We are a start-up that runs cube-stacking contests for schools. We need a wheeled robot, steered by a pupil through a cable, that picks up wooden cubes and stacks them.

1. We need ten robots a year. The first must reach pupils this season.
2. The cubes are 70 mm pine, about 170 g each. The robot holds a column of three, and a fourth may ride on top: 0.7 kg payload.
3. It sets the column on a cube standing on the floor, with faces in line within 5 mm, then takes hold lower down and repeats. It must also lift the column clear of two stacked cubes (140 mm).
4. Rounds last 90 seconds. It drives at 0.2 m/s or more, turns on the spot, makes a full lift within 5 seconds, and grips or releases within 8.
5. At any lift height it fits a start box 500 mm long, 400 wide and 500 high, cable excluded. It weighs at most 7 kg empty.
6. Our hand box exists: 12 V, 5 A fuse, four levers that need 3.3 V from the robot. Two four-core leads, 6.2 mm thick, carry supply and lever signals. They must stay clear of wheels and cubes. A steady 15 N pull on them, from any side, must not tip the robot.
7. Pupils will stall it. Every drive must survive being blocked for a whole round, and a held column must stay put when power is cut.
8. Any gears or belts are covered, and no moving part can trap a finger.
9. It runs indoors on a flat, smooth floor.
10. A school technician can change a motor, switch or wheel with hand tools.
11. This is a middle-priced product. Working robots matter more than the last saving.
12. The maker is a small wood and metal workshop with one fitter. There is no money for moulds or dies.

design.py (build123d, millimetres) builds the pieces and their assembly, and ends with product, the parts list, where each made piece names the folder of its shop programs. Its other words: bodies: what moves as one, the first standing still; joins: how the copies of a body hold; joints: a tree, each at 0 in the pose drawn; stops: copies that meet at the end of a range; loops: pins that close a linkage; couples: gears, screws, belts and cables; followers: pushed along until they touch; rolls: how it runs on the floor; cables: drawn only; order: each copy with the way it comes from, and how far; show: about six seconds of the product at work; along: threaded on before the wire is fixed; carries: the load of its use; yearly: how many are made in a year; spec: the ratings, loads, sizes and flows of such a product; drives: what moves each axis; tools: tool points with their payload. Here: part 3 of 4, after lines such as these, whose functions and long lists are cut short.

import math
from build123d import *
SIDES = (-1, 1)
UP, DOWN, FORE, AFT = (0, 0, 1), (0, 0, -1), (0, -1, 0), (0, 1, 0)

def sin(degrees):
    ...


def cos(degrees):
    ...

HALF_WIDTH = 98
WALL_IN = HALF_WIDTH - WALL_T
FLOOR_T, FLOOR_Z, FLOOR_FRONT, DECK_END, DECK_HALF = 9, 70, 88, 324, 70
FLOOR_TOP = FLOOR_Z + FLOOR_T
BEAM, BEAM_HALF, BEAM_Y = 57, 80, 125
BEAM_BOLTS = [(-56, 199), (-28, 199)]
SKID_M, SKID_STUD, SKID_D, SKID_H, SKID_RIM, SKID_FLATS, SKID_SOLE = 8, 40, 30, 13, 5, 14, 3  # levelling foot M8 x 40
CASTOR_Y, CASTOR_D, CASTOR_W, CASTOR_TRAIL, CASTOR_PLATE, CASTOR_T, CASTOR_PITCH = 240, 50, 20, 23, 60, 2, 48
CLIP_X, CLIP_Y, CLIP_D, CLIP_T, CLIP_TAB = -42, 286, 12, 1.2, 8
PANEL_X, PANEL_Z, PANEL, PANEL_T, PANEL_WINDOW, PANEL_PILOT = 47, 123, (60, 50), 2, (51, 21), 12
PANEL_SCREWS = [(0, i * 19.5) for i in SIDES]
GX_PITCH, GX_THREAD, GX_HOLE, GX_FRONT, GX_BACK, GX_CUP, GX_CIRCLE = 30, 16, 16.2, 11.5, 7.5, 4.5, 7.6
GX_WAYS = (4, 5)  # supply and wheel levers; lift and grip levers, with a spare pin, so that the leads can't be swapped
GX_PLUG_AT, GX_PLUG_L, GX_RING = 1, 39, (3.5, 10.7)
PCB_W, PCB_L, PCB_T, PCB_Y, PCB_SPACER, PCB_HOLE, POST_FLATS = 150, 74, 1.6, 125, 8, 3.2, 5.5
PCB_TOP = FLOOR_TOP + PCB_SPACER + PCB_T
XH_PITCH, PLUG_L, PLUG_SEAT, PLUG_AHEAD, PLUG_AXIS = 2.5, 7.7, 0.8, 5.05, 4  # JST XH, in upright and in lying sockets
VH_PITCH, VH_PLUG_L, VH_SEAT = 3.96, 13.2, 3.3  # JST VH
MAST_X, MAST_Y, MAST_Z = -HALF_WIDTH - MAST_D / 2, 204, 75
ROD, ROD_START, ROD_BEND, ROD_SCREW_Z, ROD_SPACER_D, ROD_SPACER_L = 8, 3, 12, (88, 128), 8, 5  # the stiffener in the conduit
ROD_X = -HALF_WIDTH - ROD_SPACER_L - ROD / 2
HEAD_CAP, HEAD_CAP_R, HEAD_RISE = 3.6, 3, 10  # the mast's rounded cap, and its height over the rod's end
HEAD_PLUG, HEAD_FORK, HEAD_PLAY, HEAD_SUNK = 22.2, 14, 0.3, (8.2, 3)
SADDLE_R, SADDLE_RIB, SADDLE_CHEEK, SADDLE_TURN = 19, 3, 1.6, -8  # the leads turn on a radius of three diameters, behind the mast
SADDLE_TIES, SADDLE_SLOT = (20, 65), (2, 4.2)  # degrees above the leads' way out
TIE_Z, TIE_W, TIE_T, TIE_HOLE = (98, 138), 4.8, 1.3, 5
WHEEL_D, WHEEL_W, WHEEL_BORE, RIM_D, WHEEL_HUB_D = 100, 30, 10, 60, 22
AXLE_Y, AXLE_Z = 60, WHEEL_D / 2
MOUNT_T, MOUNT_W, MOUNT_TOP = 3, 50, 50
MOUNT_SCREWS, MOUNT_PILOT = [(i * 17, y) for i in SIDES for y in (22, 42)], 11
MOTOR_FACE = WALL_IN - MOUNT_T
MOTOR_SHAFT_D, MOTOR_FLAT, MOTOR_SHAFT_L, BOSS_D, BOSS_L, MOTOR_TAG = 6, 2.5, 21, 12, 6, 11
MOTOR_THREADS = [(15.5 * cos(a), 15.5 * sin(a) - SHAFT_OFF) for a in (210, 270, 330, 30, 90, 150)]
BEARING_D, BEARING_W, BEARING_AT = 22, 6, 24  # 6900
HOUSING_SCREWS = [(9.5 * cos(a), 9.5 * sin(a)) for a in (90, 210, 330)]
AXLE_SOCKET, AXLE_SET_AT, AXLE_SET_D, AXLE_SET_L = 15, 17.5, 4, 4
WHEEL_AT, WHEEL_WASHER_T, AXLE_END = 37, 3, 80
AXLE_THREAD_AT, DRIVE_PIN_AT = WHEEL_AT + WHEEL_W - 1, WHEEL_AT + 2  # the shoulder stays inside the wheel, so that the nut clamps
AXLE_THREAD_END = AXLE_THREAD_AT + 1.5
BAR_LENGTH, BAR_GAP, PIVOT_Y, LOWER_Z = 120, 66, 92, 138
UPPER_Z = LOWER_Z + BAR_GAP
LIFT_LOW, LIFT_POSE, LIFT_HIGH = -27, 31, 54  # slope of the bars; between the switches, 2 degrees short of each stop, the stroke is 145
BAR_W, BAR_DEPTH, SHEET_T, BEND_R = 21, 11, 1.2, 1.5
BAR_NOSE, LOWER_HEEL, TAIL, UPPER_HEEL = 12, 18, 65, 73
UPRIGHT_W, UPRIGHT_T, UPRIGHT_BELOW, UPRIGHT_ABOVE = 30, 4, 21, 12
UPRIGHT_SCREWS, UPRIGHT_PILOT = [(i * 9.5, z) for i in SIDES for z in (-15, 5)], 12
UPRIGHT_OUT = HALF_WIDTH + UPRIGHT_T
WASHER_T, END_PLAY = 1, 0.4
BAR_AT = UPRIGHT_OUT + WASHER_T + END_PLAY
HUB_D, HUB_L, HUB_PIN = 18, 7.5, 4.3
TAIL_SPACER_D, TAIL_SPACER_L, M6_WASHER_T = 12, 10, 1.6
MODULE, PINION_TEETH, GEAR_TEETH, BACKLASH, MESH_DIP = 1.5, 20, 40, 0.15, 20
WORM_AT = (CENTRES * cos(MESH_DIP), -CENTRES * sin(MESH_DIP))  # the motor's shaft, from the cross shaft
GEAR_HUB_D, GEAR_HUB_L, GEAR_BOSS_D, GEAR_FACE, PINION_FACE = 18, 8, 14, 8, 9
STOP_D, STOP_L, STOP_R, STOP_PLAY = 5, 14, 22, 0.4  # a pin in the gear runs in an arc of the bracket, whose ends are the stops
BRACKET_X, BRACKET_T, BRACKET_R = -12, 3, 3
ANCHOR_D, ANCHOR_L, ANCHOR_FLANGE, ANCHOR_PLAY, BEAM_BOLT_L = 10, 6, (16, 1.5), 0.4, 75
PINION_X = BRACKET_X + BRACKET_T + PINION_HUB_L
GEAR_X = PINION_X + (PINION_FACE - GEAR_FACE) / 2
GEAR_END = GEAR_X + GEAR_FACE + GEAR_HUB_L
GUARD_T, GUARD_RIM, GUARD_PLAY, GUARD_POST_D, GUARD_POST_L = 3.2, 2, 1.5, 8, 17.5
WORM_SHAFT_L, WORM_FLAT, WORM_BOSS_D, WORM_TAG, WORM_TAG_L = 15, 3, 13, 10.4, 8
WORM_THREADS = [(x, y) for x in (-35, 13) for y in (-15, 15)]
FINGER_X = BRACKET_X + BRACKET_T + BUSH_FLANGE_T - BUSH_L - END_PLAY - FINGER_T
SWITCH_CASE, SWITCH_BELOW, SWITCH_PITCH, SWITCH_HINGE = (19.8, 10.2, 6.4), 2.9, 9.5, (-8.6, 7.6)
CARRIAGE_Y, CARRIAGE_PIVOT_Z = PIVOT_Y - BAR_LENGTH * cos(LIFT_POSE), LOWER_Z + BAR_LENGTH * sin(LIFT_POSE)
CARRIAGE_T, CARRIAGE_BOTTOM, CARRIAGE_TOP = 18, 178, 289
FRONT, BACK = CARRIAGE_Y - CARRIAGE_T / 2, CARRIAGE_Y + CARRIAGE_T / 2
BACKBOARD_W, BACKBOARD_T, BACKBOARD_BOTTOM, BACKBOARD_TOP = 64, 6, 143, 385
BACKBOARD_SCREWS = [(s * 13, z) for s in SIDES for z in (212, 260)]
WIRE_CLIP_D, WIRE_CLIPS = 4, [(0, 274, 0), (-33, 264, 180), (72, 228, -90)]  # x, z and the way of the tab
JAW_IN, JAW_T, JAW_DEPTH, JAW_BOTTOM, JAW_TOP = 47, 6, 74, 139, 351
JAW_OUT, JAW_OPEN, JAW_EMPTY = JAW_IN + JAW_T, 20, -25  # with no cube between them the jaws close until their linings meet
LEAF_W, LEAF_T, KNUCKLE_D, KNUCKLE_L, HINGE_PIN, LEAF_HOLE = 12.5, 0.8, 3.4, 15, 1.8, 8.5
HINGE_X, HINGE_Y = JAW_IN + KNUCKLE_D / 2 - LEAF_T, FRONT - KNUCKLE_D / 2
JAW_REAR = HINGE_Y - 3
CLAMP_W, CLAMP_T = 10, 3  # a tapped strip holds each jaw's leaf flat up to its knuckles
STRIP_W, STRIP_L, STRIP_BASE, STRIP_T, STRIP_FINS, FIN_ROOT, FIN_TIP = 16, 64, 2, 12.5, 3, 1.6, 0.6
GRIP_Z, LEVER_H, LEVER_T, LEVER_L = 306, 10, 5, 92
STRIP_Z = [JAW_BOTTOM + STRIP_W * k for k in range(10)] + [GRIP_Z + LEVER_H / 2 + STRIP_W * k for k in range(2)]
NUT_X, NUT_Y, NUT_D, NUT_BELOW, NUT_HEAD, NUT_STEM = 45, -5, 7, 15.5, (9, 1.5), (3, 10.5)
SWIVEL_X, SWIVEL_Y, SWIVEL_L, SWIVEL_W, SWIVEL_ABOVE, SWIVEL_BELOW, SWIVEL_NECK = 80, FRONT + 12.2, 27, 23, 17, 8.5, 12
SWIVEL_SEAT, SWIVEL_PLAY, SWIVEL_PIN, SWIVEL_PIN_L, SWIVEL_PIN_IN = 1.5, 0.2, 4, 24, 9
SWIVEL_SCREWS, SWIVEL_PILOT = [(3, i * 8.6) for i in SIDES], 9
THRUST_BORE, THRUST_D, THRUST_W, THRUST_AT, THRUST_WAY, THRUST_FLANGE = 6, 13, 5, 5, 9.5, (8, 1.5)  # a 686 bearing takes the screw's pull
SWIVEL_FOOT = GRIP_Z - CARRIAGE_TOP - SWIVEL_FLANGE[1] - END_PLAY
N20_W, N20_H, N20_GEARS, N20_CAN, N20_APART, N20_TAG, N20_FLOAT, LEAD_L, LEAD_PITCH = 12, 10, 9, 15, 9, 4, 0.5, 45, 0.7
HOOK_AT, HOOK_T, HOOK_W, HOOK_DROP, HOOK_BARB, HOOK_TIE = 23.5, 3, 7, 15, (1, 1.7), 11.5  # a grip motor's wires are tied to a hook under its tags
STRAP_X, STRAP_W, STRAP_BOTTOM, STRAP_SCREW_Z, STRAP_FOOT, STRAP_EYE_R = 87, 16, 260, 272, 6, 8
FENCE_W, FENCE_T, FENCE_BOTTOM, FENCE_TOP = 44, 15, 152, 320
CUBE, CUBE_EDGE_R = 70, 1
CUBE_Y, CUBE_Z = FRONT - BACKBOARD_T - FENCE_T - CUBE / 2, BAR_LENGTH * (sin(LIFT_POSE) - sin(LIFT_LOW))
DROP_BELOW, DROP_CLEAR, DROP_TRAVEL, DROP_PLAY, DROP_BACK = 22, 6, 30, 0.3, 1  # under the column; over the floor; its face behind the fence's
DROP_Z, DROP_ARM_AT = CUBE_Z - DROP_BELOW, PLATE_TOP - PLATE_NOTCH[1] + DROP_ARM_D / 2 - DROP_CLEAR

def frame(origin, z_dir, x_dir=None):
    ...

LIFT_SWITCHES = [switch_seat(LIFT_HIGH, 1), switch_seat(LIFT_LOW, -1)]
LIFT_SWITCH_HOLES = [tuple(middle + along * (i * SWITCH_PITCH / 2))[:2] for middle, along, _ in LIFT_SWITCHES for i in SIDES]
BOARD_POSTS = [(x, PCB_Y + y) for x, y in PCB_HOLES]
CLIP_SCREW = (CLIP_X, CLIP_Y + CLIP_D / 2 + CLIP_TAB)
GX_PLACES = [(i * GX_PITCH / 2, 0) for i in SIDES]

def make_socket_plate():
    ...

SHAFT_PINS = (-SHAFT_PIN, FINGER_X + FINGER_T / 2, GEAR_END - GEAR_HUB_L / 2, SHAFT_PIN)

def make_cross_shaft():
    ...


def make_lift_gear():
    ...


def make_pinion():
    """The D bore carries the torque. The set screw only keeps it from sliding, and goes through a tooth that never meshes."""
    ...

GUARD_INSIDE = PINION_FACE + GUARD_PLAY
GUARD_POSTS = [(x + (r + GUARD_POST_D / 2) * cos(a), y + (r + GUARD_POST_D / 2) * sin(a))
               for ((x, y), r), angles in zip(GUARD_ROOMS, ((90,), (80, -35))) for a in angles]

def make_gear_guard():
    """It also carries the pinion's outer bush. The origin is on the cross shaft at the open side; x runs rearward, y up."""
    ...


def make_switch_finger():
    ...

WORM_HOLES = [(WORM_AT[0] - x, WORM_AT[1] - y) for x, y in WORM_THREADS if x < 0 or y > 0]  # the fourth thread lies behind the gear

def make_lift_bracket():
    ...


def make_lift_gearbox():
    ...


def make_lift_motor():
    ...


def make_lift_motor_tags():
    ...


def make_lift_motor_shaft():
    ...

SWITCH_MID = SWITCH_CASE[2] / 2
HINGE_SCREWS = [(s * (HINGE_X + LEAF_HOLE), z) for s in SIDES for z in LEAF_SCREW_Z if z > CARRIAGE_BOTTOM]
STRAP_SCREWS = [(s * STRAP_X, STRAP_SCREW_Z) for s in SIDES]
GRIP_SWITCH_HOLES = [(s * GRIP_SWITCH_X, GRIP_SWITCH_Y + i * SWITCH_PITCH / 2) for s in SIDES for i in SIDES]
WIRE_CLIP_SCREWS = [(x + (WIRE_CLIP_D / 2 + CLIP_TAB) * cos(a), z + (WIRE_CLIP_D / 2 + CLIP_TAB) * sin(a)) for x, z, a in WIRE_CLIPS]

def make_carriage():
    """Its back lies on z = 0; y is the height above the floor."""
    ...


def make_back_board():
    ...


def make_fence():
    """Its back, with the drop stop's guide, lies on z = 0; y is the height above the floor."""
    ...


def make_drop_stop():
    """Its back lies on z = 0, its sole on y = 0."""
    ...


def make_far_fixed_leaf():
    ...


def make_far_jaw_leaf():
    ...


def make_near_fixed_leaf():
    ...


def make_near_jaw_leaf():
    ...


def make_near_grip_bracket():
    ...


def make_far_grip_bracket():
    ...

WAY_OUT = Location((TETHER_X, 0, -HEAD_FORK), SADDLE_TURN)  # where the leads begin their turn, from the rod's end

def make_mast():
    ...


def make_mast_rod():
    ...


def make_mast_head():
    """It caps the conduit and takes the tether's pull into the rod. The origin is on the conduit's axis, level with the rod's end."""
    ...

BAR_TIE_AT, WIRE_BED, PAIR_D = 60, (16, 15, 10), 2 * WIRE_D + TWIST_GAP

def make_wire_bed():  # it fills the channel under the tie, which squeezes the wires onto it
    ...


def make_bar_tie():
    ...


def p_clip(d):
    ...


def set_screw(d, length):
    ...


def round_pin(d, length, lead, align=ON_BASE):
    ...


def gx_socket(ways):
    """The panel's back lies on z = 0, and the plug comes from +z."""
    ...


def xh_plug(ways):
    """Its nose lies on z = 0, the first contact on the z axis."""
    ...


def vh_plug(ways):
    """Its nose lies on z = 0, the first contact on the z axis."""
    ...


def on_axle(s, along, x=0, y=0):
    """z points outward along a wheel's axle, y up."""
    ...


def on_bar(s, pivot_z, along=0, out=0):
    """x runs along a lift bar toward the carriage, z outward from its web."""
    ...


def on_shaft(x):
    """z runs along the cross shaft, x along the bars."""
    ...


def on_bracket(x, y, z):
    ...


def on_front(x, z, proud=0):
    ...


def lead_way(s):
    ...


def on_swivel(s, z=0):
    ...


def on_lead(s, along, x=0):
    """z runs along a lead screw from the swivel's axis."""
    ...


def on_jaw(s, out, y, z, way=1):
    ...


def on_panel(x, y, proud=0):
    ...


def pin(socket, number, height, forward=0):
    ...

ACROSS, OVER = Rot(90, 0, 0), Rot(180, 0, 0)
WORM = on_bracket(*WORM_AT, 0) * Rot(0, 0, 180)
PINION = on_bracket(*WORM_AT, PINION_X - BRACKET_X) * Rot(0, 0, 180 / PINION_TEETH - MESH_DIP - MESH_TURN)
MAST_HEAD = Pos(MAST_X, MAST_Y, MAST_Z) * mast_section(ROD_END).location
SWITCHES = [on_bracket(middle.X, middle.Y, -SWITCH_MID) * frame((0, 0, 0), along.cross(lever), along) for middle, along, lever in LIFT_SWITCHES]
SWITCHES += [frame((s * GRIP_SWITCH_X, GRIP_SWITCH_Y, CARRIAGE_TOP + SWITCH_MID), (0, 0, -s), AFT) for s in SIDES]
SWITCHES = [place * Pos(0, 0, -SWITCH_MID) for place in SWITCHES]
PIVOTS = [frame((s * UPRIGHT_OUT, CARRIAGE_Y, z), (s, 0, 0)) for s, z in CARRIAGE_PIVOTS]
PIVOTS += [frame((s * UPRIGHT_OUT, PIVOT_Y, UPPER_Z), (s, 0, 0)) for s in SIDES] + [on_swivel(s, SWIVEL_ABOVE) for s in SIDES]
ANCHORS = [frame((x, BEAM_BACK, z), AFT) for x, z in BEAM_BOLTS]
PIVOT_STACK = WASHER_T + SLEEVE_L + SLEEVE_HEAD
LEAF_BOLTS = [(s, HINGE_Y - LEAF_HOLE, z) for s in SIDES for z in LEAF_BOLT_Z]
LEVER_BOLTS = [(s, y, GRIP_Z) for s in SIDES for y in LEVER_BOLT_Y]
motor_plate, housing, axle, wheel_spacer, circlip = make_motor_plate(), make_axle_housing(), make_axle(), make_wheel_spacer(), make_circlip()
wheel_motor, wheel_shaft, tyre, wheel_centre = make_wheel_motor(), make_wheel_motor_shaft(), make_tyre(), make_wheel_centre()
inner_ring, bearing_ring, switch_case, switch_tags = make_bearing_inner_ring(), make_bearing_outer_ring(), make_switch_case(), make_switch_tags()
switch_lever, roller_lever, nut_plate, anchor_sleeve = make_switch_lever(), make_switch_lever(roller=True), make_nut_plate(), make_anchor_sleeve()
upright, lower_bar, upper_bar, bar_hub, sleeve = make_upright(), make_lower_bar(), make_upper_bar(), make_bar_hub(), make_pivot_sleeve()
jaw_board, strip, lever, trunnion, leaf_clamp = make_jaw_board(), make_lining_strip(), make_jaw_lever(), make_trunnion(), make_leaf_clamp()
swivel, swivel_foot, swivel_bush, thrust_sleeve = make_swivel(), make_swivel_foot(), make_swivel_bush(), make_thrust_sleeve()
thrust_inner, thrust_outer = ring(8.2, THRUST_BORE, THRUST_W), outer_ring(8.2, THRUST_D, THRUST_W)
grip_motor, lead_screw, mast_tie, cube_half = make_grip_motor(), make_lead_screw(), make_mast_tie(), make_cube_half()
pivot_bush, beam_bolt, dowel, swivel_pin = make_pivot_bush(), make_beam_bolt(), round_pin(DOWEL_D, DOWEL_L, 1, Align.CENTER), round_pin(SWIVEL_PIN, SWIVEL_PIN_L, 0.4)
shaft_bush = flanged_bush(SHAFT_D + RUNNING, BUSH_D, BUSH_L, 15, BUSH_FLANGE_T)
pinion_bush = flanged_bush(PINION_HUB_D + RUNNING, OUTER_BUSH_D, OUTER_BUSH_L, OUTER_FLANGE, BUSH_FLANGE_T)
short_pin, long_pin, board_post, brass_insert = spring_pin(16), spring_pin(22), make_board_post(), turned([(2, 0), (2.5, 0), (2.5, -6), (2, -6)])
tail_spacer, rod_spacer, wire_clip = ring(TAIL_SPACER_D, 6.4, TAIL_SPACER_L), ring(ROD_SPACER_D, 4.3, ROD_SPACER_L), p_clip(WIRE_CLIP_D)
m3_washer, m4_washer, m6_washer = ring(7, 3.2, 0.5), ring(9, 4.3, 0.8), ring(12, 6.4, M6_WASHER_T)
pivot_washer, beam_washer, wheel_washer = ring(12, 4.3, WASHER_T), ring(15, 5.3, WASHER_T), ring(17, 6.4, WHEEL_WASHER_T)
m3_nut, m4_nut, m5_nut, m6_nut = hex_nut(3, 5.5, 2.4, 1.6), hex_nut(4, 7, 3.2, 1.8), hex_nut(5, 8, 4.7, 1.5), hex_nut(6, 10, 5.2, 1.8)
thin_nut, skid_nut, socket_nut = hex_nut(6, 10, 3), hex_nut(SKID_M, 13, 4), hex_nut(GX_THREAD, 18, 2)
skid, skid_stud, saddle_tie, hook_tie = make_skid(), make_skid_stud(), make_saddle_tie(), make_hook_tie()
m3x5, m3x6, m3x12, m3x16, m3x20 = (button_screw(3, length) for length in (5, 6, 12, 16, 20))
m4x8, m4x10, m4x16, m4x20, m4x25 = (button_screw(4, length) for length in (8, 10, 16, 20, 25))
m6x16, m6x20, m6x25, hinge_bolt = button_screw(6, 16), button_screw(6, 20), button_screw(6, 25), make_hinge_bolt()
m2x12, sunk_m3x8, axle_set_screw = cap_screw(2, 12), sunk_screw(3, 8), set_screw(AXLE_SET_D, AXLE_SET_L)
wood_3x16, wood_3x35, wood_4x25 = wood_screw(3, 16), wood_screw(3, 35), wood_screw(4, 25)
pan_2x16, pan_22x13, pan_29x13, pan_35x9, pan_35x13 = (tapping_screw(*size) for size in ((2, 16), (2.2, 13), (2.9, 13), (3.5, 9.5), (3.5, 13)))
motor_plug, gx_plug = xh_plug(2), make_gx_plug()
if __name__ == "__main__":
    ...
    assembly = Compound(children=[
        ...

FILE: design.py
        *[Location((x, y, FLOOR_TOP)) * board_post for x, y in BOARD_POSTS],  # Board post
        *[Location((x, y, PCB_TOP)) * m3x5 for x, y in BOARD_POSTS],  # Board screw
        *[frame((x, y, FLOOR_Z), DOWN) * m3x12 for x, y in BOARD_POSTS],  # Post screw
        *[Location(pin(name, 1, PLUG_AXIS, PLUG_AHEAD)) * ACROSS * motor_plug for name in ("near wheel", "far wheel")],  # Motor plug
        Location(pin("lift switches", 1, PLUG_AXIS, PLUG_AHEAD)) * ACROSS * xh_plug(4),  # Lift switch plug-1
        Location(pin("carriage", 1, PLUG_SEAT)) * xh_plug(8),  # Carriage plug-1
        Location(pin("lift motor", 1, PLUG_SEAT)) * xh_plug(3),  # Lift motor plug-1
        Location(pin("tether", 1, VH_SEAT)) * vh_plug(8),  # Tether plug-1
        on_panel(0, 0) * make_socket_plate(),  # Socket plate-1
        *[on_panel(*at, PANEL_T) * pan_29x13 for at in PANEL_SCREWS],  # Socket plate screw
        on_panel(*GX_PLACES[0]) * gx_socket(GX_WAYS[0]),  # Wheel lead socket-1
        on_panel(*GX_PLACES[1]) * gx_socket(GX_WAYS[1]),  # Lift lead socket-1
        *[on_panel(*at, PANEL_T) * socket_nut for at in GX_PLACES],  # Socket nut
        on_panel(*GX_PLACES[0], GX_PLUG_AT) * gx_plug,  # Wheel lead plug-1
        on_panel(*GX_PLACES[1], GX_PLUG_AT) * gx_plug,  # Lift lead plug-1
        Location((CLIP_X, CLIP_Y, FLOOR_TOP), (0, 0, 90)) * p_clip(CLIP_D),  # Tether clip-1
        Location((*CLIP_SCREW, FLOOR_TOP + 2 * CLIP_T)) * m4x20,  # Clip screw-1
        Location((MAST_X, MAST_Y, MAST_Z)) * make_mast(),  # Mast-1
        Location((ROD_X, MAST_Y, MAST_Z + ROD_START)) * make_mast_rod(),  # Mast rod-1
        MAST_HEAD * make_mast_head(),  # Mast head-1
        MAST_HEAD * Pos(ROD_X - MAST_X, 0, HEAD_RISE + HEAD_CAP - HEAD_SUNK[1]) * m4x20,  # Mast head screw-1
        *[MAST_HEAD * WAY_OUT * Pos(0, SADDLE_R) * Rot(a, 0, 0) * saddle_tie for a in SADDLE_TIES],  # Saddle tie
        *[frame((-HALF_WIDTH, MAST_Y, z), (-1, 0, 0)) * rod_spacer for z in ROD_SCREW_Z],  # Rod spacer
        *[frame((-WALL_IN, MAST_Y, z), (1, 0, 0)) * m4_washer for z in ROD_SCREW_Z],  # Rod washer
        *[frame((0.8 - WALL_IN, MAST_Y, z), (1, 0, 0)) * m4x25 for z in ROD_SCREW_Z],  # Rod screw
        *[Location((MAST_X, MAST_Y, z)) * mast_tie for z in TIE_Z],  # Mast tie
        *[on_axle(s, 0) * motor_plate for s in SIDES],  # Motor plate
        *[on_axle(s, 0, *at) * OVER * pan_35x13 for s in SIDES for at in MOUNT_SCREWS],  # Mount screw
        *[on_axle(s, 0) * housing for s in SIDES],  # Axle housing
        *[on_axle(s, 0, *at) * OVER * sunk_m3x8 for s in SIDES for at in HOUSING_SCREWS],  # Housing screw
        *[on_axle(s, 0) * wheel_motor for s in SIDES],  # Wheel motor
        *[on_axle(s, 0) * wheel_shaft for s in SIDES],  # Wheel motor shaft
        *[on_axle(s, MOUNT_T, *at) * m3_washer for s in SIDES for at in MOTOR_THREADS[:3]],  # Wheel motor washer
        *[on_axle(s, MOUNT_T + 0.5, *at) * m3x6 for s in SIDES for at in MOTOR_THREADS[:3]],  # Wheel motor screw
        *[on_axle(s, 0) * axle for s in SIDES],  # Axle
        *[on_axle(s, AXLE_SET_AT, 0, -MOTOR_FLAT - AXLE_SET_L) * ACROSS * axle_set_screw for s in SIDES],  # Axle set screw
        *[on_axle(s, BEARING_AT) * inner_ring for s in SIDES],  # Bearing inner ring
        *[on_axle(s, BEARING_AT) * bearing_ring for s in SIDES],  # Bearing outer ring
        *[on_axle(s, BEARING_AT + BEARING_W) * circlip for s in SIDES],  # Circlip
        *[on_axle(s, BEARING_AT + BEARING_W) * wheel_spacer for s in SIDES],  # Wheel spacer
        *[on_axle(s, DRIVE_PIN_AT) * ACROSS * short_pin for s in SIDES],  # Drive pin
        *[on_axle(s, WHEEL_AT + WHEEL_W / 2) * wheel_centre for s in SIDES],  # Wheel centre
        *[on_axle(s, WHEEL_AT + WHEEL_W / 2) * tyre for s in SIDES],  # Tyre
        *[on_axle(s, WHEEL_AT + WHEEL_W) * wheel_washer for s in SIDES],  # Wheel washer
        *[on_axle(s, WHEEL_AT + WHEEL_W + WHEEL_WASHER_T) * m6_nut for s in SIDES],  # Wheel nut
        on_bracket(0, 0, 0) * make_lift_bracket(),  # Lift bracket-1
        *[frame((x, BEAM_Y, z), FORE) * beam_bolt for x, z in BEAM_BOLTS],  # Beam bolt
        *[place * anchor_sleeve for place in ANCHORS],  # Anchor sleeve
        *[place * Pos(0, 0, ANCHOR_FLANGE[1] + ANCHOR_L) * beam_washer for place in ANCHORS],  # Beam washer
        *[place * Pos(0, 0, ANCHOR_FLANGE[1] + ANCHOR_L + WASHER_T) * m5_nut for place in ANCHORS],  # Beam nut
        WORM * make_lift_gearbox(),  # Lift gearbox-1
        WORM * make_lift_motor(),  # Lift motor-1
        WORM * make_lift_motor_tags(),  # Lift motor tags-1
        PINION * Pos(0, 0, BRACKET_X - PINION_X) * make_lift_motor_shaft(),  # Lift motor shaft-1
        *[on_bracket(x, y, BRACKET_T) * m4x8 for x, y in WORM_HOLES],  # Lift motor screw
        PINION * make_pinion(),  # Pinion-1
        PINION * frame((0, WORM_FLAT + 8, PINION_FACE / 2), AFT) * set_screw(4, 8),  # Pinion set screw-1
        on_shaft(0) * make_cross_shaft(),  # Cross shaft-1
        on_shaft(GEAR_END) * OVER * make_lift_gear(),  # Lift gear-1
        on_shaft(GEAR_X + GEAR_FACE) * OVER * Pos(STOP_R, 0) * round_pin(STOP_D, STOP_L, 0.5),  # Stop pin-1
        on_bracket(0, 0, PINION_X - BRACKET_X) * make_gear_guard(),  # Gear guard-1
        on_bracket(*WORM_AT, PINION_X - BRACKET_X + GUARD_INSIDE) * OVER * pinion_bush,  # Pinion bush-1
        *[on_bracket(x, y, BRACKET_T + GUARD_POST_L) * m3x20 for x, y in GUARD_POSTS],  # Guard screw
        on_shaft(FINGER_X) * make_switch_finger(),  # Switch finger-1
        *[on_shaft(x) * ACROSS * short_pin for x in SHAFT_PINS[1:3]],  # Shaft pin
        *[place * switch_case for place in SWITCHES[:2]],  # Roller switch
        *[place * roller_lever for place in SWITCHES[:2]],  # Roller lever
        *[place * switch_tags for place in SWITCHES[:2]],  # Roller switch terminals
        *[place * switch_case for place in SWITCHES[2:]],  # Limit switch
        *[place * switch_lever for place in SWITCHES[2:]],  # Switch lever
        *[place * switch_tags for place in SWITCHES[2:]],  # Switch terminals
        *[on_bracket(middle.X, middle.Y, BRACKET_T) * frame((0, 0, 0), UP, along) * nut_plate for middle, along, _ in LIFT_SWITCHES],  # Nut plate
        *[on_bracket(x, y, -SWITCH_CASE[2]) * OVER * m2x12 for x, y in LIFT_SWITCH_HOLES],  # Lift switch screw
        *[frame((s * HALF_WIDTH, PIVOT_Y, LOWER_Z), (s, 0, 0), (0, s, 0)) * upright for s in SIDES],  # Upright
        *[frame((s * UPRIGHT_OUT, PIVOT_Y + y, LOWER_Z + z), (s, 0, 0)) * wood_3x16 for s in SIDES for y, z in UPRIGHT_SCREWS],  # Upright screw
        *[frame((s * UPRIGHT_OUT, PIVOT_Y, LOWER_Z), (s, 0, 0)) * shaft_bush for s in SIDES],  # Shaft bush
        on_bracket(0, 0, BRACKET_T) * shaft_bush,  # Shaft bush-3
        *[on_bar(s, LOWER_Z) * lower_bar for s in SIDES],  # Lower bar
        *[on_bar(s, LOWER_Z, 0, SHEET_T) * bar_hub for s in SIDES],  # Bar hub
        *[on_bar(s, LOWER_Z, 0, SHEET_T + HUB_PIN) * ACROSS * long_pin for s in SIDES],  # Bar pin
        *[on_bar(s, UPPER_Z) * upper_bar for s in SIDES],  # Upper bar
        *[on_bar(s, UPPER_Z, -TAIL, SHEET_T) * tail_spacer for s in SIDES],  # Tail spacer
        *[on_bar(s, UPPER_Z, -TAIL, SHEET_T + TAIL_SPACER_L) * m6_washer for s in SIDES],  # Tail washer
        *[on_bar(s, UPPER_Z, -TAIL, SHEET_T + TAIL_SPACER_L + M6_WASHER_T) * m6x16 for s in SIDES],  # Tail bolt
        *[on_bar(s, UPPER_Z, -TAIL) * OVER * thin_nut for s in SIDES],  # Tail nut
        on_bar(-1, UPPER_Z, BAR_TIE_AT, SHEET_T) * make_wire_bed(),  # Wire bed-1
        on_bar(-1, UPPER_Z, BAR_TIE_AT) * frame((0, 0, 0), (1, 0, 0), AFT) * make_bar_tie(),  # Bar tie-1
        *[place * pivot_bush for place in PIVOTS[:4]],  # Pivot bush
        *[place * pivot_washer for place in PIVOTS[4:]],  # Pivot washer
        *[place * Pos(0, 0, WASHER_T) * sleeve for place in PIVOTS],  # Pivot sleeve
        *[place * Pos(0, 0, PIVOT_STACK) * m4x10 for place in PIVOTS[:4]],  # Carriage screw
        *[place * Pos(0, 0, PIVOT_STACK) * m4x16 for place in PIVOTS[4:6]],  # Pivot bolt
        *[place * Pos(0, 0, -UPRIGHT_T) * OVER * m4_nut for place in PIVOTS[4:6]],  # Pivot nut
        *[place * brass_insert for place in PIVOTS[6:]],  # Swivel insert
        *[place * Pos(0, 0, PIVOT_STACK) * m4x10 for place in PIVOTS[6:]],  # Swivel screw
        on_front(0, 0, -CARRIAGE_T) * make_carriage(),  # Carriage-1
        *[frame((x, BACK, z), AFT, (cos(a), 0, sin(a))) * wire_clip for x, z, a in WIRE_CLIPS],  # Wire clip

        *[frame((x, BACK + 2 * CLIP_T, z), AFT) * pan_35x9 for x, z in WIRE_CLIP_SCREWS],  # Wire clip screw
        on_front(0, 0) * make_back_board(),  # Back board-1
        on_front(0, DROP_Z, BACKBOARD_T + DROP_PLAY) * make_drop_stop(),  # Drop stop-1
        on_front(0, 0, BACKBOARD_T) * make_fence(),  # Fence-1
        *[on_front(x, z, BACKBOARD_T + FENCE_T) * wood_3x35 for x, z in BACKBOARD_SCREWS],  # Back board screw
        *[Location((x, y, CARRIAGE_TOP + SWITCH_CASE[2])) * pan_2x16 for x, y in GRIP_SWITCH_HOLES],  # Grip switch screw
        Location((-HINGE_X, HINGE_Y, JAW_BOTTOM)) * make_near_fixed_leaf(),  # Near fixed leaf-1
        Location((-HINGE_X, HINGE_Y, JAW_BOTTOM)) * make_near_jaw_leaf(),  # Near jaw leaf-1
        Location((HINGE_X, HINGE_Y, JAW_BOTTOM)) * make_far_fixed_leaf(),  # Far fixed leaf-1
        Location((HINGE_X, HINGE_Y, JAW_BOTTOM)) * make_far_jaw_leaf(),  # Far jaw leaf-1
        *[on_front(x, z, LEAF_T + 0.55) * wood_3x16 for x, z in HINGE_SCREWS],  # Hinge screw
        *[frame((x, JAW_REAR, 0), (1, 0, 0), AFT) * jaw_board for x in (-JAW_OUT, JAW_IN)],  # Jaw board
        *[Location((s * (JAW_IN - LEAF_T - CLAMP_T / 2), HINGE_Y - LEAF_W + CLAMP_W / 2, JAW_BOTTOM)) * leaf_clamp for s in SIDES],  # Leaf clamp
        *[on_jaw(s, JAW_T, y, z) * hinge_bolt for s, y, z in LEAF_BOLTS],  # Hinge bolt
        *[frame((s * JAW_IN, JAW_REAR - JAW_DEPTH + STRIP_L / 2, z + STRIP_W / 2), (0, -s, 0), UP) * strip for s in SIDES for z in STRIP_Z],  # Lining strip
        *[frame((s * JAW_OUT, NUT_Y, GRIP_Z), (0, 0, s), FORE) * lever for s in SIDES],  # Jaw lever
        *[on_jaw(s, JAW_T + LEVER_T, y, z) * m3x16 for s, y, z in LEVER_BOLTS],  # Lever bolt
        *[on_jaw(s, 0, y, z, -1) * m3_washer for s, y, z in LEVER_BOLTS],  # Lever washer
        *[on_jaw(s, -0.5, y, z, -1) * m3_nut for s, y, z in LEVER_BOLTS],  # Lever nut
        *[frame((s * NUT_X, NUT_Y, GRIP_Z), UP, lead_way(s)) * Rot(0, 0, 90) * trunnion for s in SIDES],  # Trunnion
        *[on_swivel(s) * swivel for s in SIDES],  # Swivel
        *[on_swivel(s) * swivel_foot for s in SIDES],  # Swivel foot
        *[on_swivel(s, -SWIVEL_BELOW) * Pos(*at) * OVER * pan_2x16 for s in SIDES for at in SWIVEL_SCREWS],  # Swivel foot screw
        *[on_swivel(s, SWIVEL_PIN_IN - SWIVEL_FOOT) * OVER * swivel_pin for s in SIDES],  # Swivel pin
        *[on_swivel(s, CARRIAGE_TOP - GRIP_Z) * swivel_bush for s in SIDES],  # Swivel bush
        *[on_swivel(s, -HOOK_TIE) * hook_tie for s in SIDES],  # Hook tie
        *[on_lead(s, SWIVEL_SEAT) * grip_motor for s in SIDES],  # Grip motor
        *[on_lead(s, SWIVEL_SEAT) * lead_screw for s in SIDES],  # Lead screw
        *[on_lead(s, THRUST_AT) * thrust_sleeve for s in SIDES],  # Thrust sleeve
        *[on_lead(s, THRUST_AT) * thrust_inner for s in SIDES],  # Thrust bearing inner ring
        *[on_lead(s, THRUST_AT) * thrust_outer for s in SIDES],  # Thrust bearing outer ring
        Location((-STRAP_X, FRONT, STRAP_BOTTOM)) * make_near_grip_bracket(),  # Near grip bracket-1
        Location((STRAP_X, FRONT, STRAP_BOTTOM)) * make_far_grip_bracket(),  # Far grip bracket-1
        *[on_front(x, z, SHEET_T) * pan_35x13 for x, z in STRAP_SCREWS],  # Bracket screw
        *[Location((s * CUBE / 4, CUBE_Y, CUBE_Z + (k + 0.5) * CUBE), (90 * (k == 2), 0, 0)) * cube_half for k in range(3) for s in SIDES],  # Cube half
    ])

# ---------------------------------------------------------------- product


def copies(name, first, last=None):
    return [f"{name}-{k}" for k in range(first, (last or first) + 1)]


def side(s, *names):
    """One side's copies of pieces that both sides have; "Nut*3" for three a side."""
    found = []
    for name in names:
        name, _, each = name.partition("*")
        count, k = int(each or 1), SIDES.index(s)
        found += copies(name, k * count + 1, (k + 1) * count)
    return found


def made(folder, material, finish):
    return {"folder": folder, "material": material, "finish": finish}


def unit(name, material, finish, grams, **more):
    return {"bought": name, "material": material, "finish": finish, "grams": grams, **more}


def tapped(d, pitch, places, top, bottom, male=False):
    return [{"male": male, "d": d, "pitch": pitch, "from": [x, y, top], "to": [x, y, bottom]} for x, y in places]


NAME = {-1: "near", 1: "far"}
WHEEL_MOTOR = "gear motor 37 mm, 12 V, 60 rpm, 0.5 N m"
LIFT_MOTOR = "worm gear motor 12 V 10 rpm, 3.5 N m, 58 x 40, shaft 8 mm"
GRIP_MOTOR = "N20 gear motor with M4 x 45 lead screw, 12 V, 100 rpm, 0.03 N m, stall 0.12 N m"  # the screw runs in lithium grease
WHEEL = "solid rubber wheel 100 x 30, ribbed tread, bore 10 with drive slot"
SWIVEL_CASTOR = "swivel castor, top plate 60 x 60, 50 x 20 rubber, 40 kg"
LEVELLING_FOOT = "levelling foot, fixed base M8 x 40, base 30, 100 kg"
LIMIT_SWITCH = "subminiature microswitch with lever, 20 x 10, 5 A, solder"
ROLLER_SWITCH = "subminiature microswitch with lever, roller, 20 x 10, 5 A, solder"
GX_SOCKET = [f"GX aviation connector, 16 mm panel socket, {ways} pins, 125 V, 5 A" for ways in GX_WAYS]
GX_PLUG = [f"GX aviation plug GX16-{ways}, {ways} contacts, 7 mm cable, 200 V, 5 A" for ways in GX_WAYS]
HINGE = "piano hinge 25 x 0.8, cut to 150, steel"  # the fitter cuts it, and drills the fixed leaf's extra holes
STANDARD = {  # machine screws and set screws that have no lock nut go in with thread locker
    "Floor screw": "WOOD 4x25", "Upright screw": "WOOD 3x16", "Back board screw": "WOOD 3x35", "Hinge screw": "WOOD 3x16",
    "Plate screw": "TAPPING 2.2x13", "Wall screw": "TAPPING 2.2x13", "Wire clip screw": "TAPPING 3.5x9.5", "Mount screw": "TAPPING 3.5x13",
    "Bracket screw": "TAPPING 3.5x13", "Grip switch screw": "TAPPING 2x16", "Swivel foot screw": "TAPPING 2x16", "Socket plate screw": "TAPPING 2.9x13",
    "Castor bolt": "ISO7380 M6x25", "Tail bolt": "ISO7380 M6x16", "Guard screw": "ISO7380 M3x20", "Clip screw": "ISO7380 M4x20",
    "Castor washer": "ISO7089 M6", "Castor nut": "ISO7040 M6", "Ballast bolt": "ISO7380 M6x20", "Ballast washer": "ISO7089 M6",
    "Skid nut": "ISO4035 M8", "Mast head screw": "ISO7380 M4x20",
    "Housing screw": "ISO10642 M3x8", "Wheel motor screw": "ISO7380 M3x6", "Lift motor screw": "ISO7380 M4x8", "Swivel screw": "ISO7380 M4x10",
    "Board screw": "ISO7380 M3x5", "Post screw": "ISO7380 M3x12", "Rod screw": "ISO7380 M4x25", "Rod washer": "ISO7089 M4",
    "Carriage screw": "ISO7380 M4x10", "Pivot bolt": "ISO7380 M4x16", "Lever bolt": "ISO7380 M3x16", "Stop pin": "ISO2338 5x14",
    "Lift switch screw": "ISO4762 M2x12", "Axle set screw": "ISO4026 M4x4", "Pinion set screw": "ISO4026 M4x8",
    "Wheel nut": "ISO7040 M6", "Tail nut": "ISO4035 M6", "Beam nut": "ISO7040 M5", "Pivot nut": "ISO10511 M4", "Lever nut": "ISO10511 M3",
    "Tail washer": "ISO7089 M6", "Lever washer": "ISO7089 M3", "Wheel motor washer": "ISO7089 M3", "Swivel insert": "INSERT M4x6",
    "Bearing inner ring": "BEARING 6900", "Bearing outer ring": "BEARING 6900",
    "Thrust bearing inner ring": "BEARING 686", "Thrust bearing outer ring": "BEARING 686",
}

pieces = {
    "Floor": made("floor", "plywood", "plywood"),
    "Rear wall": made("rear_wall", "plywood", "plywood"),
    "Near wall": made("near_wall", "plywood", "plywood"),
    "Far wall": made("far_wall", "plywood", "plywood"),
    "Beam": made("beam", "pine", "pine"),
    "Stay": made("stay", "stainless spring steel 301", "stainless steel"),
    "Front plate": made("front_plate", "phenolic laminate", "copper"),  # copper-clad board: the copper comes on the sheet
    "Ballast": made("ballast", "mild steel S235", "blackened steel"),
    "Mast rod": made("mast_rod", "aluminium 6061-T6", "aluminium"),
    "Mast head": made("mast_head", "PA12", "#2b2e31 plastic"),
    "Junction board": made("junction_board", "FR4", "green"),
    "Socket plate": made("socket_plate", "aluminium 5052-H32", "aluminium"),
    "Motor plate": made("motor_plate", "aluminium 5052-H32", "aluminium"),
    "Axle housing": made("axle_housing", "aluminium 6061-T6", "aluminium"),
    "Axle": made("axle", "stainless steel 303", "stainless steel"),
    "Wheel spacer": made("wheel_spacer", "aluminium 6061-T6", "aluminium"),
    "Lift bracket": made("lift_bracket", "mild steel S235", "blackened steel"),
    "Anchor sleeve": made("anchor_sleeve", "brass C360", "brass"),
    "Nut plate": made("nut_plate", "mild steel S235", "blackened steel"),
    "Pinion": made("pinion", "steel C45", "blackened steel"),
    "Lift gear": made("lift_gear", "aluminium 7075-T6", "black anodised aluminium"),
    "Cross shaft": made("cross_shaft", "steel C45", "blackened steel"),
    "Switch finger": made("switch_finger", "PA12", "black plastic"),
    "Gear guard": made("gear_guard", "PA12", "black plastic"),
    "Upright": made("upright", "aluminium 6061-T6", "aluminium"),
    "Lower bar": made("lower_bar", "steel DC01", "zinc steel"),
    "Upper bar": made("upper_bar", "steel DC01", "zinc steel"),
    "Wire bed": made("wire_bed", "rubber EPDM", "black rubber"),
    "Bar hub": made("bar_hub", "free-cutting steel 11SMnPb30", "blackened steel"),
    "Pivot sleeve": made("pivot_sleeve", "brass C360", "nickel"),
    "Pivot bush": made("pivot_bush", "brass C360", "brass"),
    "Carriage": made("carriage", "plywood", "plywood"),
    "Back board": made("back_board", "plywood", "plywood"),
    "Fence": made("fence", "plywood", "plywood"),
    "Drop stop": made("drop_stop", "PA12", "black plastic"),
    "Jaw board": made("jaw_board", "plywood", "white paint"),
    "Leaf clamp": made("leaf_clamp", "mild steel S235", "blackened steel"),
    "Lining strip": made("lining_strip", "rubber EPDM", "black rubber"),
    "Jaw lever": made("jaw_lever", "aluminium 7075-T6", "#9a8d5e anodised aluminium"),
    "Trunnion": made("trunnion", "brass C360", "brass"),
    "Swivel": made("swivel", "PA12", "#9c9c98 plastic"),
    "Swivel foot": made("swivel_foot", "PA12", "#9c9c98 plastic"),
    "Thrust sleeve": made("thrust_sleeve", "brass C360", "brass"),
    "Swivel bush": made("swivel_bush", "brass C360", "brass"),
    "Near grip bracket": made("near_grip_bracket", "steel DC01", "zinc steel"),
    "Far grip bracket": made("far_grip_bracket", "steel DC01", "zinc steel"),
    "Cube half": unit("contest cube 70 mm, glued from two pine battens", "pine", "pine", 85, prop=True),
    "Wheel motor": unit(WHEEL_MOTOR, "steel", "dark grey paint", 158, threads=tapped(3, 0.5, MOTOR_THREADS, 0, -3)),
    "Wheel motor shaft": unit(WHEEL_MOTOR, "steel", "steel", 7),
    "Lift gearbox": unit(LIFT_MOTOR, "zinc alloy", "black paint", 230, threads=tapped(4, 0.7, WORM_THREADS, 0, -6)),
    "Lift motor": unit(LIFT_MOTOR, "steel", "nickel", 160),
    "Lift motor tags": unit(LIFT_MOTOR, "brass", "brass", 0.22),
    "Lift motor shaft": unit(LIFT_MOTOR, "steel", "steel", 18.7),
    "Grip motor": unit(GRIP_MOTOR, "steel", "zinc steel", 8.5, threads=tapped(1.6, 0.35, [(i * N20_APART / 2, 0) for i in SIDES], 0, -1.5)),
    "Lead screw": unit(GRIP_MOTOR, "steel", "steel", 4.6, threads=tapped(4, LEAD_PITCH, [(0, 0)], 1, LEAD_L, male=True)),
    "Tyre": unit(WHEEL, "rubber", "#34373b rubber", 145),
    "Wheel centre": unit(WHEEL, "PP", "black plastic", 35),
    "Castor plate": unit(SWIVEL_CASTOR, "zinc steel", "zinc steel", 86),
    "Castor fork": unit(SWIVEL_CASTOR, "zinc steel", "zinc steel", 93),
    "Castor wheel": unit(SWIVEL_CASTOR, "rubber", "grey rubber", 33),
    "Skid": unit(LEVELLING_FOOT, "pa6", "black plastic", 3.7),
    "Skid stud": unit(LEVELLING_FOOT, "zinc steel", "zinc steel", 17, threads=tapped(SKID_M, 1.25, [(0, 0)], 0, SKID_STUD, male=True)),
    "Limit switch": unit(LIMIT_SWITCH, "pbt", "black plastic", 1.3),
    "Switch terminals": unit(LIMIT_SWITCH, "brass", "silver-plated", 0.28),
    "Switch lever": unit(LIMIT_SWITCH, "stainless steel 301", "stainless steel", 0.15),
    "Roller switch": unit(ROLLER_SWITCH, "pbt", "black plastic", 1.3),
    "Roller switch terminals": unit(ROLLER_SWITCH, "brass", "silver-plated", 0.28),
    "Roller lever": unit(ROLLER_SWITCH, "stainless steel 301", "stainless steel", 0.25),
    "Near fixed leaf": unit(HINGE, "steel", "#9b8f74 nickel", 18),
    "Near jaw leaf": unit(HINGE, "steel", "#9b8f74 nickel", 15),
    "Far fixed leaf": unit(HINGE, "steel", "#9b8f74 nickel", 18),
    "Far jaw leaf": unit(HINGE, "steel", "#9b8f74 nickel", 15),
    "Mast": unit("corrugated cable conduit NW 23, 28.5 outside, cut to 315", "PP", "#2b2e31 plastic", 30),  # sold straight: the rod bends it, and the fitter cuts its windows
    "Mast tie": unit("cable tie 4.8 x 200, nylon, 220 N", "pa66", "natural white nylon", 1.2, flexible=True),
    "Bar tie": unit("cable tie 3.6 x 140, nylon, 180 N", "pa66", "natural white nylon", 0.4, flexible=True),
    "Stay tie": unit("cable tie 3.6 x 140, nylon, 180 N", "pa66", "natural white nylon", 0.3, flexible=True),
    "Saddle tie": unit("cable tie 3.6 x 140, nylon, 180 N", "pa66", "black plastic", 0.3, flexible=True),
    "Hook tie": unit("cable tie 2.5 x 100, nylon, 80 N", "pa66", "black plastic", 0.1, flexible=True),
    "Tether clip": unit("nylon P-clip 12 mm, 10 wide, M4, black", "pa6", "black plastic", 0.95, flexible=True),
    "Wire clip": unit("nylon P-clip 4 mm, 10 wide, M4, black", "pa6", "black plastic", 0.55, flexible=True),
    "Dowel": unit("wood dowel 6 x 30, beech, plain", "beech", "beech", 0.6),
    "Beam bolt": unit("mushroom head roofing bolt M5 x 75, head 13, zinc plated", "zinc steel", "zinc steel", 12, threads=tapped(5, 0.8, [(0, 0)], 0, -BEAM_BOLT_L, male=True)),
    "Hinge bolt": unit("flanged button head screw ISO 7380-2 M3 x 10, zinc plated", "zinc steel", "zinc steel", 0.8, threads=tapped(3, 0.5, [(0, 0)], 0, -10, male=True)),
    **{f"{lead} lead socket": unit(name, "zinc alloy, nickel plated", "nickel", 11.8, threads=tapped(GX_THREAD, 1, [(0, 0)], 0, GX_FRONT, male=True))
       for lead, name in zip(("Wheel", "Lift"), GX_SOCKET)},
    **{f"{lead} lead plug": unit(name, "zinc alloy, nickel plated", "nickel", 23.6, threads=tapped(GX_THREAD, 1, [(0, 0)], *GX_RING))
       for lead, name in zip(("Wheel", "Lift"), GX_PLUG)},
    "Socket nut": unit("panel nut M16 x 1 of a GX16 socket, 18 across flats", "brass, nickel plated", "nickel", 1.4, threads=tapped(GX_THREAD, 1, [(0, 0)], 0, 2)),
    "Motor plug": unit("JST XH plug XHP-2, keyed, with crimp contacts, 3 A", "pa66", "natural white nylon", 0.2),
    "Lift motor plug": unit("JST XH plug XHP-3, keyed, with crimp contacts, 3 A", "pa66", "natural white nylon", 0.3),
    "Lift switch plug": unit("JST XH plug XHP-4, keyed, with crimp contacts, 3 A", "pa66", "natural white nylon", 0.4),
    "Carriage plug": unit("JST XH plug XHP-8, keyed, with crimp contacts, 3 A", "pa66", "natural white nylon", 0.8),
    "Tether plug": unit("JST VH plug VHR-8N, keyed and latched, with crimp contacts, 10 A", "pa66", "natural white nylon", 2.6),
    "Board post": unit("hexagon standoff M3 x 8, female-female, 5.5 across flats, brass", "brass", "brass", 1.41,
                       threads=[*tapped(3, 0.5, [(0, 0)], 0, PCB_SPACER / 2), *tapped(3, 0.5, [(0, 0)], PCB_SPACER, PCB_SPACER / 2)]),
    "Rod spacer": unit("aluminium round spacer M4 x 5, plain, outside 8", "aluminium", "plain aluminium", 0.48),
    "Swivel pin": unit("hardened dowel pin 4 m6 x 24, steel, ISO 8734", "hardened steel", "steel", 2.35),
    "Tail spacer": unit("aluminium round spacer M6 x 10, plain, outside 12", "aluminium", "plain aluminium", 2.2),
    "Pivot washer": unit("large or penny washer ISO7093 M4, 12 x 1, zinc steel", "zinc steel", "zinc steel", 0.8),
    "Beam washer": unit("large or penny washer ISO7093 M5, 15 x 1, zinc steel", "zinc steel", "zinc steel", 1.2),
    "Wheel washer": unit("thick washer DIN 7349 M6, 17 x 3, zinc steel", "zinc steel", "zinc steel", 4.6),
    "Shaft bush": unit("flanged plain bush 8 x 10 x 5.5, flange 15, plastic", "filled pa6 with solid lubricant", "dark grey plastic", 0.37),
    "Pinion bush": unit("flanged plain bush 12 x 14 x 9, flange 20, plastic", "filled pa6 with solid lubricant", "dark grey plastic", 0.77),
    "Circlip": unit("bore circlip DIN 472 22 x 1, groove 23 x 1.1", "spring steel", "blackened spring steel", 1, flexible=True),
    "Drive pin": unit("slotted spring pin ISO 8752 3 x 16, heavy duty, 6.32 kN", "spring steel", "oiled spring steel", 0.53, flexible=True),
    "Shaft pin": unit("slotted spring pin ISO 8752 3 x 16, heavy duty, 6.32 kN", "spring steel", "oiled spring steel", 0.53, flexible=True),
    "Bar pin": unit("slotted spring pin ISO 8752 3 x 22, heavy duty, 6.32 kN", "spring steel", "oiled spring steel", 0.73, flexible=True),
    **{name: {"bought": size, **({"finish": "zinc steel"} if size.startswith("ISO7380") else {})} for name, size in STANDARD.items()},
}
pieces["Axle"]["threads"] = tapped(6, 1, [(0, 0)], AXLE_THREAD_END, AXLE_END, male=True)

CUBES, SWITCH_LEVERS = copies("Cube half", 1, 6), copies("Roller lever", 1, 2) + copies("Switch lever", 1, 2)
bodies = {
    "chassis": ["Floor-1"],
    "castor fork": ["Castor fork-1"],
    "castor wheel": ["Castor wheel-1"],
    "lift rotor": ["Lift motor shaft-1", "Pinion-1", "Pinion set screw-1"],
    "lower bars": ["Cross shaft-1", "Lift gear-1", "Stop pin-1", "Switch finger-1", *[c for s in SIDES for c in side(s, "Shaft pin", "Lower bar", "Bar hub", "Bar pin")]],
    "carriage": ["Carriage-1", "Back board-1", "Fence-1", "Near fixed leaf-1", "Far fixed leaf-1", "Near grip bracket-1", "Far grip bracket-1",
                 *copies("Limit switch", 1, 2), *copies("Switch terminals", 1, 2), *copies("Wire clip", 1, 3), *copies("Wire clip screw", 1, 3),
                 *copies("Pivot bush", 1, 4), *copies("Pivot sleeve", 1, 4),
                 *[c for s in SIDES for c in side(s, "Back board screw*2", "Grip switch screw*2", "Hinge screw*4", "Carriage screw*2", "Swivel bush", "Bracket screw")]],
    "drop stop": ["Drop stop-1"],
    "cubes": CUBES,
    **{f"switch lever {k}": [lever] for k, lever in enumerate(SWITCH_LEVERS, 1)},
}
joins = [
    ["Rear wall-1", "Floor-1", "glue"], ["Beam-1", "Rear wall-1", "glue"], ["Stay-1", "Beam-1", "glue"], ["Stay tie-1", "Stay-1", "tie"],
    ["Shaft bush-3", "Lift bracket-1", "press"], ["Pinion bush-1", "Gear guard-1", "press"], ["Stop pin-1", "Lift gear-1", "press"],
    *[[tie, "Mast head-1", "tie"] for tie in copies("Saddle tie", 1, 2)],
    ["Wire bed-1", "Upper bar-1", "glue"], ["Bar tie-1", "Upper bar-1", "tie"], *[[bush, "Carriage-1", "glue"] for bush in copies("Pivot bush", 1, 4)],
    ["Shaft pin-1", "Cross shaft-1", "press"], ["Shaft pin-1", "Switch finger-1", "press"],
    ["Shaft pin-2", "Cross shaft-1", "press"], ["Shaft pin-2", "Lift gear-1", "press"],
    *[[dowel, other, "glue"] for dowel in copies("Dowel", 1, 2) for other in ("Rear wall-1", "Beam-1")],
    *[[wall, other, "glue"] for wall in ("Near wall-1", "Far wall-1") for other in ("Floor-1", "Rear wall-1")],
    *[[tie, other, "tie"] for tie in copies("Mast tie", 1, 2) for other in ("Mast-1", "Near wall-1")],
    *[[a, b, "glue"] for a, b in zip(CUBES[::2], CUBES[1::2])], *[[upper, lower, "rests"] for lower, upper in zip(CUBES, CUBES[2:])],
]
LIFT_AXIS, LIFT_RANGE, APPROACH, BACK_OFF = [-1, 0, 0], [LIFT_LOW - LIFT_POSE, LIFT_HIGH - LIFT_POSE], 150, 110
joints = [
    {"name": "lift", "type": "hinge", "on": "chassis", "moves": "lower bars", "at": [0, PIVOT_Y, LOWER_Z], "axis": LIFT_AXIS, "range": LIFT_RANGE},
    {"name": "lift rotor", "type": "hinge", "on": "chassis", "moves": "lift rotor", "at": list(PINION.position), "axis": LIFT_AXIS},
    {"name": "carriage", "type": "hinge", "on": "lower bars", "moves": "carriage", "at": [0, CARRIAGE_Y, CARRIAGE_PIVOT_Z], "axis": LIFT_AXIS},
    {"name": "drop stop", "type": "slide", "on": "carriage", "moves": "drop stop", "at": [0, FRONT - BACKBOARD_T, FENCE_BOTTOM], "axis": UP, "range": [0, DROP_TRAVEL]},
    # the cubes are loose, and only the linings' friction holds them; the slide is their way out of the open jaws
    {"name": "cubes", "type": "slide", "on": "carriage", "moves": "cubes", "at": [0, CUBE_Y, CUBE_Z], "axis": FORE, "range": [0, BACK_OFF],
     "comes_out": True, "holds_by": ["Lining strip-5", "Cube half-3"]},
    {"name": "castor swivel", "type": "hinge", "on": "chassis", "moves": "castor fork", "at": [0, CASTOR_Y, FLOOR_Z], "axis": UP},
    {"name": "castor wheel", "type": "hinge", "on": "castor fork", "moves": "castor wheel", "at": [0, CASTOR_Y + CASTOR_TRAIL, CASTOR_D / 2], "axis": [1, 0, 0]},
    *[{"name": f"switch lever {k}", "type": "hinge", "on": "chassis" if k < 3 else "carriage", "moves": f"switch lever {k}", "range": [0, 10.5],
       "at": list((place * Pos(*SWITCH_HINGE, SWITCH_MID)).position), "axis": list(-place.z_axis.direction)} for k, place in enumerate(SWITCHES, 1)],
]
followers = [{"joint": f"switch lever {k}", "between": list(touching), "toward": -1}
             for k, touching in enumerate(zip(SWITCH_LEVERS, ("Switch finger-1", "Switch finger-1", "Trunnion-1", "Trunnion-2")), 1)]
followers += [{"joint": "drop stop", "between": ["Drop stop-1", "Front plate-1"], "toward": -1}]
couples = [{"follows": "lift rotor", "drive": "lift", "ratio": -GEAR_TEETH / PINION_TEETH, "between": ["Pinion-1", "Lift gear-1"]}]
# each drive's peak is what its motor gives at the current limit of its driver on the junction board
drives = [{"joint": "lift", "by": ["Lift gearbox-1", "Lift motor shaft-1"], "rated": 3.6, "peak": 3.6, "speed": 23, "brake": True}]
loops = []
for s in SIDES:
    n, k = NAME[s], SIDES.index(s) + 1
    leaf = f"{n.title()} jaw leaf-1"
    bodies[f"{n} wheel"] = side(s, "Axle", "Wheel motor shaft", "Axle set screw", "Bearing inner ring", "Wheel spacer", "Drive pin", "Wheel centre", "Tyre", "Wheel washer", "Wheel nut")
    bodies[f"{n} upper bar"] = side(s, "Upper bar", "Tail spacer", "Tail washer", "Tail bolt", "Tail nut") + ["Wire bed-1", "Bar tie-1"] * (s < 0)
    bodies[f"{n} jaw"] = [leaf, *side(s, "Jaw board", "Hinge bolt*3", "Leaf clamp", "Lining strip*12", "Jaw lever", "Lever bolt*2", "Lever washer*2", "Lever nut*2")]
    bodies[f"{n} swivel"] = [*side(s, "Swivel", "Swivel foot", "Swivel foot screw*2", "Swivel pin", "Swivel insert", "Swivel screw", "Hook tie", "Grip motor", "Thrust bearing outer ring"),
                             f"Pivot washer-{2 + k}", f"Pivot sleeve-{6 + k}"]
    bodies[f"{n} lead screw"], bodies[f"{n} trunnion"] = side(s, "Lead screw", "Thrust sleeve", "Thrust bearing inner ring"), side(s, "Trunnion")
    joins += [[*side(s, a, b), how] for a, b, how in (
        ("Bearing inner ring", "Axle", "press"), ("Circlip", "Axle housing", "snap"), ("Drive pin", "Axle", "press"), ("Thrust bearing inner ring", "Thrust sleeve", "press"),
        ("Shaft bush", "Upright", "press"), ("Bar pin", "Lower bar", "press"), ("Bar pin", "Bar hub", "press"), ("Swivel pin", "Swivel foot", "press"), ("Swivel insert", "Swivel", "press"))]  # the knurled insert is melted in
    joins += [[*side(s, "Hook tie", "Swivel foot"), "tie"]]
    joins += [[*side(s, "Thrust sleeve", "Lead screw"), "glue"]]  # with high-strength thread locker
    joins += [[f"Bar pin-{k}", "Cross shaft-1", "press"], [f"Swivel bush-{k}", "Carriage-1", "glue"], *[[c, f"Jaw board-{k}", "glue"] for c in side(s, "Lining strip*12")]]
    joints += [
        {"name": f"{n} wheel", "type": "hinge", "on": "chassis", "moves": f"{n} wheel", "at": [s * MOTOR_FACE, AXLE_Y, AXLE_Z], "axis": [1, 0, 0]},
        {"name": f"{n} upper bar", "type": "hinge", "on": "chassis", "moves": f"{n} upper bar", "at": [s * BAR_AT, PIVOT_Y, UPPER_Z], "axis": LIFT_AXIS},
        {"name": f"{n} jaw", "type": "hinge", "on": "carriage", "moves": f"{n} jaw", "at": [s * HINGE_X, HINGE_Y, GRIP_Z], "axis": [0, 0, s], "range": [JAW_EMPTY, JAW_OPEN]},
        {"name": f"{n} swivel", "type": "hinge", "on": "carriage", "moves": f"{n} swivel", "at": [s * SWIVEL_X, SWIVEL_Y, GRIP_Z], "axis": UP},
        {"name": f"{n} lead screw", "type": "hinge", "on": f"{n} swivel", "moves": f"{n} lead screw", "at": [s * SWIVEL_X, SWIVEL_Y, GRIP_Z], "axis": list(lead_way(s))},
        {"name": f"{n} trunnion", "type": "slide", "on": f"{n} swivel", "moves": f"{n} trunnion", "at": [s * NUT_X, NUT_Y, GRIP_Z], "axis": list(lead_way(s))},
    ]
    loops += [{"between": [f"{n} upper bar", "carriage"], "at": [s * BAR_AT, CARRIAGE_Y, CARRIAGE_PIVOT_Z + BAR_GAP], "axis": LIFT_AXIS},
              {"between": [f"{n} trunnion", f"{n} jaw"], "at": [s * NUT_X, NUT_Y, GRIP_Z], "axis": UP}]
    couples += [{"follows": f"{n} lead screw", "drive": f"{n} trunnion", "ratio": -360 / LEAD_PITCH, "between": side(s, "Lead screw", "Trunnion")}]
    drives += [{"joint": f"{n} wheel", "by": side(s, "Wheel motor", "Wheel motor shaft"), "rated": 0.3, "peak": 0.3, "speed": 275},
               {"joint": f"{n} jaw", "by": side(s, "Grip motor", "Lead screw"), "rated": 1.0, "peak": 1.1, "speed": 3.5, "brake": True}]


def put(what, way=None, travel=30, **more):
    return {"put": [what] if isinstance(what, str) else what, **({"from": list(way), "travel": travel} if way else {}), **more}


def group(name, *steps):
    return {"group": name, "steps": list(steps)}


def pivot_steps(first, last, way, screws):
    return [put(copies("Pivot sleeve", first, last), way), put(screws, way, 45)]


def side_steps(s):
    """A wall with its wheel drive and its upright."""
    n, out, inward = NAME[s], (s, 0, 0), (-s, 0, 0)
    mast = [group("mast", put("Mast rod-1"), put("Mast-1", along="Mast rod-1"), put(copies("Rod spacer", 1, 2), inward)),
            put("@mast", out), put(copies("Rod washer", 1, 2), inward), put(copies("Rod screw", 1, 2), inward)]
    return [
        group(f"{n} axle", put(side(s, "Axle")), put(side(s, "Bearing inner ring", "Bearing outer ring"), out, 65)),
        group(f"{n} drive", put(side(s, "Motor plate")), put(side(s, "Axle housing"), out), put(side(s, "Housing screw*3"), inward),
              put(side(s, "Wheel motor", "Wheel motor shaft"), inward), put(side(s, "Wheel motor washer*3"), out), put(side(s, "Wheel motor screw*3"), out),
              put(f"@{n} axle", out, 40),
              put(side(s, "Axle set screw"), DOWN), put(side(s, "Circlip"), out, 60), put(side(s, "Wheel spacer"), out, 60), put(side(s, "Drive pin"), UP)),
        group(f"{n} upright", put(side(s, "Upright")), put(side(s, "Shaft bush"), out)),
        group(f"{n} side", put(f"{n.title()} wall-1"), put(f"@{n} drive", inward, 90), put(side(s, "Mount screw*4"), inward),
              put(f"@{n} upright", out), put(side(s, "Upright screw*4"), out), *mast * (s < 0)),
        put(f"@{n} side", out, 40),
    ]


def bar_steps(s):
    n, k, out, inward = NAME[s], SIDES.index(s) + 1, (s, 0, 0), (-s, 0, 0)
    return [
        group(f"{n} lower bar", put(side(s, "Lower bar")), put(side(s, "Bar hub"), (0, cos(LIFT_POSE), -sin(LIFT_POSE)), 35)),
        put(f"@{n} lower bar", out), put(side(s, "Bar pin"), (0, -sin(LIFT_POSE), -cos(LIFT_POSE))),
        group(f"{n} upper bar", put(side(s, "Upper bar")), *[put(side(s, f"Tail {part}"), out) for part in ("spacer", "washer", "bolt")], put(side(s, "Tail nut"), inward)),
        put(f"Pivot washer-{k}", out), put(f"@{n} upper bar", out, 40), *pivot_steps(4 + k, 4 + k, out, side(s, "Pivot bolt")), put(side(s, "Pivot nut"), inward),
    ]


def jaw_steps(s):
    n, k, out, inward, lead = NAME[s], SIDES.index(s) + 1, (s, 0, 0), (-s, 0, 0), lead_way(s)
    strips = side(s, "Lining strip*12")
    return [
        put([f"{n.title()} fixed leaf-1", f"{n.title()} jaw leaf-1"], FORE), put(side(s, "Hinge screw*4"), FORE),
        group(f"{n} jaw", put(side(s, "Jaw board")), put(strips[::2], inward), put(strips[1::2], inward)),
        put(f"@{n} jaw", FORE, 60),
        put(side(s, "Leaf clamp"), UP, 220), put(side(s, "Hinge bolt*3"), out, 15),
        group(f"{n} thrust bearing", put(side(s, "Thrust sleeve")), put(side(s, "Thrust bearing inner ring", "Thrust bearing outer ring"), lead)),
        group(f"{n} lead screw", put(side(s, "Grip motor", "Lead screw")), put(f"@{n} thrust bearing", lead, 50)),
        group(f"{n} swivel top", put(side(s, "Swivel")), put(side(s, "Swivel insert"), UP)),
        group(f"{n} swivel", put(side(s, "Swivel foot")), put(side(s, "Swivel pin"), DOWN), put(f"@{n} lead screw", UP), put(f"@{n} swivel top", UP),
              put(side(s, "Swivel foot screw*2"), DOWN)),
        group(f"{n} grip", put(side(s, "Jaw lever")), put(side(s, "Trunnion"), UP), put(f"@{n} swivel", -lead)),
        put(side(s, "Swivel bush"), UP), put(f"@{n} grip", UP, 80),
        put(side(s, "Lever bolt*2"), out), put(side(s, "Lever washer*2"), inward, 15), put(side(s, "Lever nut*2"), inward, 15),
        put(f"Pivot washer-{2 + k}", UP), put(f"{n.title()} grip bracket-1", FORE), put(side(s, "Bracket screw"), FORE),
        *pivot_steps(6 + k, 6 + k, UP, side(s, "Swivel screw")),
    ]


def closing_steps(s):
    k, out = SIDES.index(s) + 1, (s, 0, 0)
    return [
        *pivot_steps(2 * k - 1, 2 * k, out, side(s, "Carriage screw*2")),
        put(side(s, "Wheel centre", "Tyre"), out, 50), put(side(s, "Wheel washer"), out), put(side(s, "Wheel nut"), out),
    ]


RIGHT, LEFT, ACROSS_BARS = (1, 0, 0), (-1, 0, 0), (0, -sin(LIFT_POSE), -cos(LIFT_POSE))
order = [
    put("Floor-1"), put("Rear wall-1", UP), put(copies("Floor screw", 1, 2), DOWN), put(copies("Dowel", 1, 2), UP),
    put(["Castor plate-1", "Castor fork-1", "Castor wheel-1"], DOWN), put(copies("Castor bolt", 1, 4), DOWN, 80),
    put(copies("Castor washer", 1, 4), UP), put(copies("Castor nut", 1, 4), UP),
    put("Ballast-1", DOWN), put(copies("Ballast washer", 1, 2), UP), put(copies("Ballast bolt", 1, 2), UP),
    *[step for s in SIDES for step in (group(f"{NAME[s]} skid", put(side(s, "Skid", "Skid stud")), put(side(s, "Skid nut"), UP)), put(f"@{NAME[s]} skid", DOWN))],
    group("lift unit", put("Lift bracket-1"), put("Shaft bush-3", RIGHT), put(["Lift gearbox-1", "Lift motor-1", "Lift motor tags-1", "Lift motor shaft-1"], LEFT),
          put(copies("Lift motor screw", 1, 3), RIGHT), put("Pinion-1", RIGHT), put("Pinion set screw-1", PINION.y_axis.direction),
          *[put([f"Roller switch-{k}", f"Roller lever-{k}", f"Roller switch terminals-{k}"], LEFT) for k in (1, 2)],
          put(copies("Nut plate", 1, 2), RIGHT), put(copies("Lift switch screw", 1, 4), LEFT),
          group("gear", put("Lift gear-1"), put("Stop pin-1", LEFT)), group("guard", put("Gear guard-1"), put("Pinion bush-1", LEFT)),
          put("Cross shaft-1", LEFT, 130), put("@gear", RIGHT, 130), put("Switch finger-1", LEFT, 110), put(copies("Shaft pin", 1, 2), ACROSS_BARS),
          put("@guard", RIGHT, 130), put(copies("Guard screw", 1, 3), RIGHT), put(copies("Anchor sleeve", 1, 2), FORE),
          put("Beam-1", UP, 60), put(copies("Beam bolt", 1, 2), FORE, 80), put(copies("Beam washer", 1, 2), AFT), put(copies("Beam nut", 1, 2), AFT), put("Stay-1", UP)),
    put("@lift unit", UP, 70),
    *side_steps(-1), *side_steps(1),
    group("board", put("Junction board-1"), put(copies("Board post", 1, 6), DOWN), put(copies("Board screw", 1, 6), UP)),
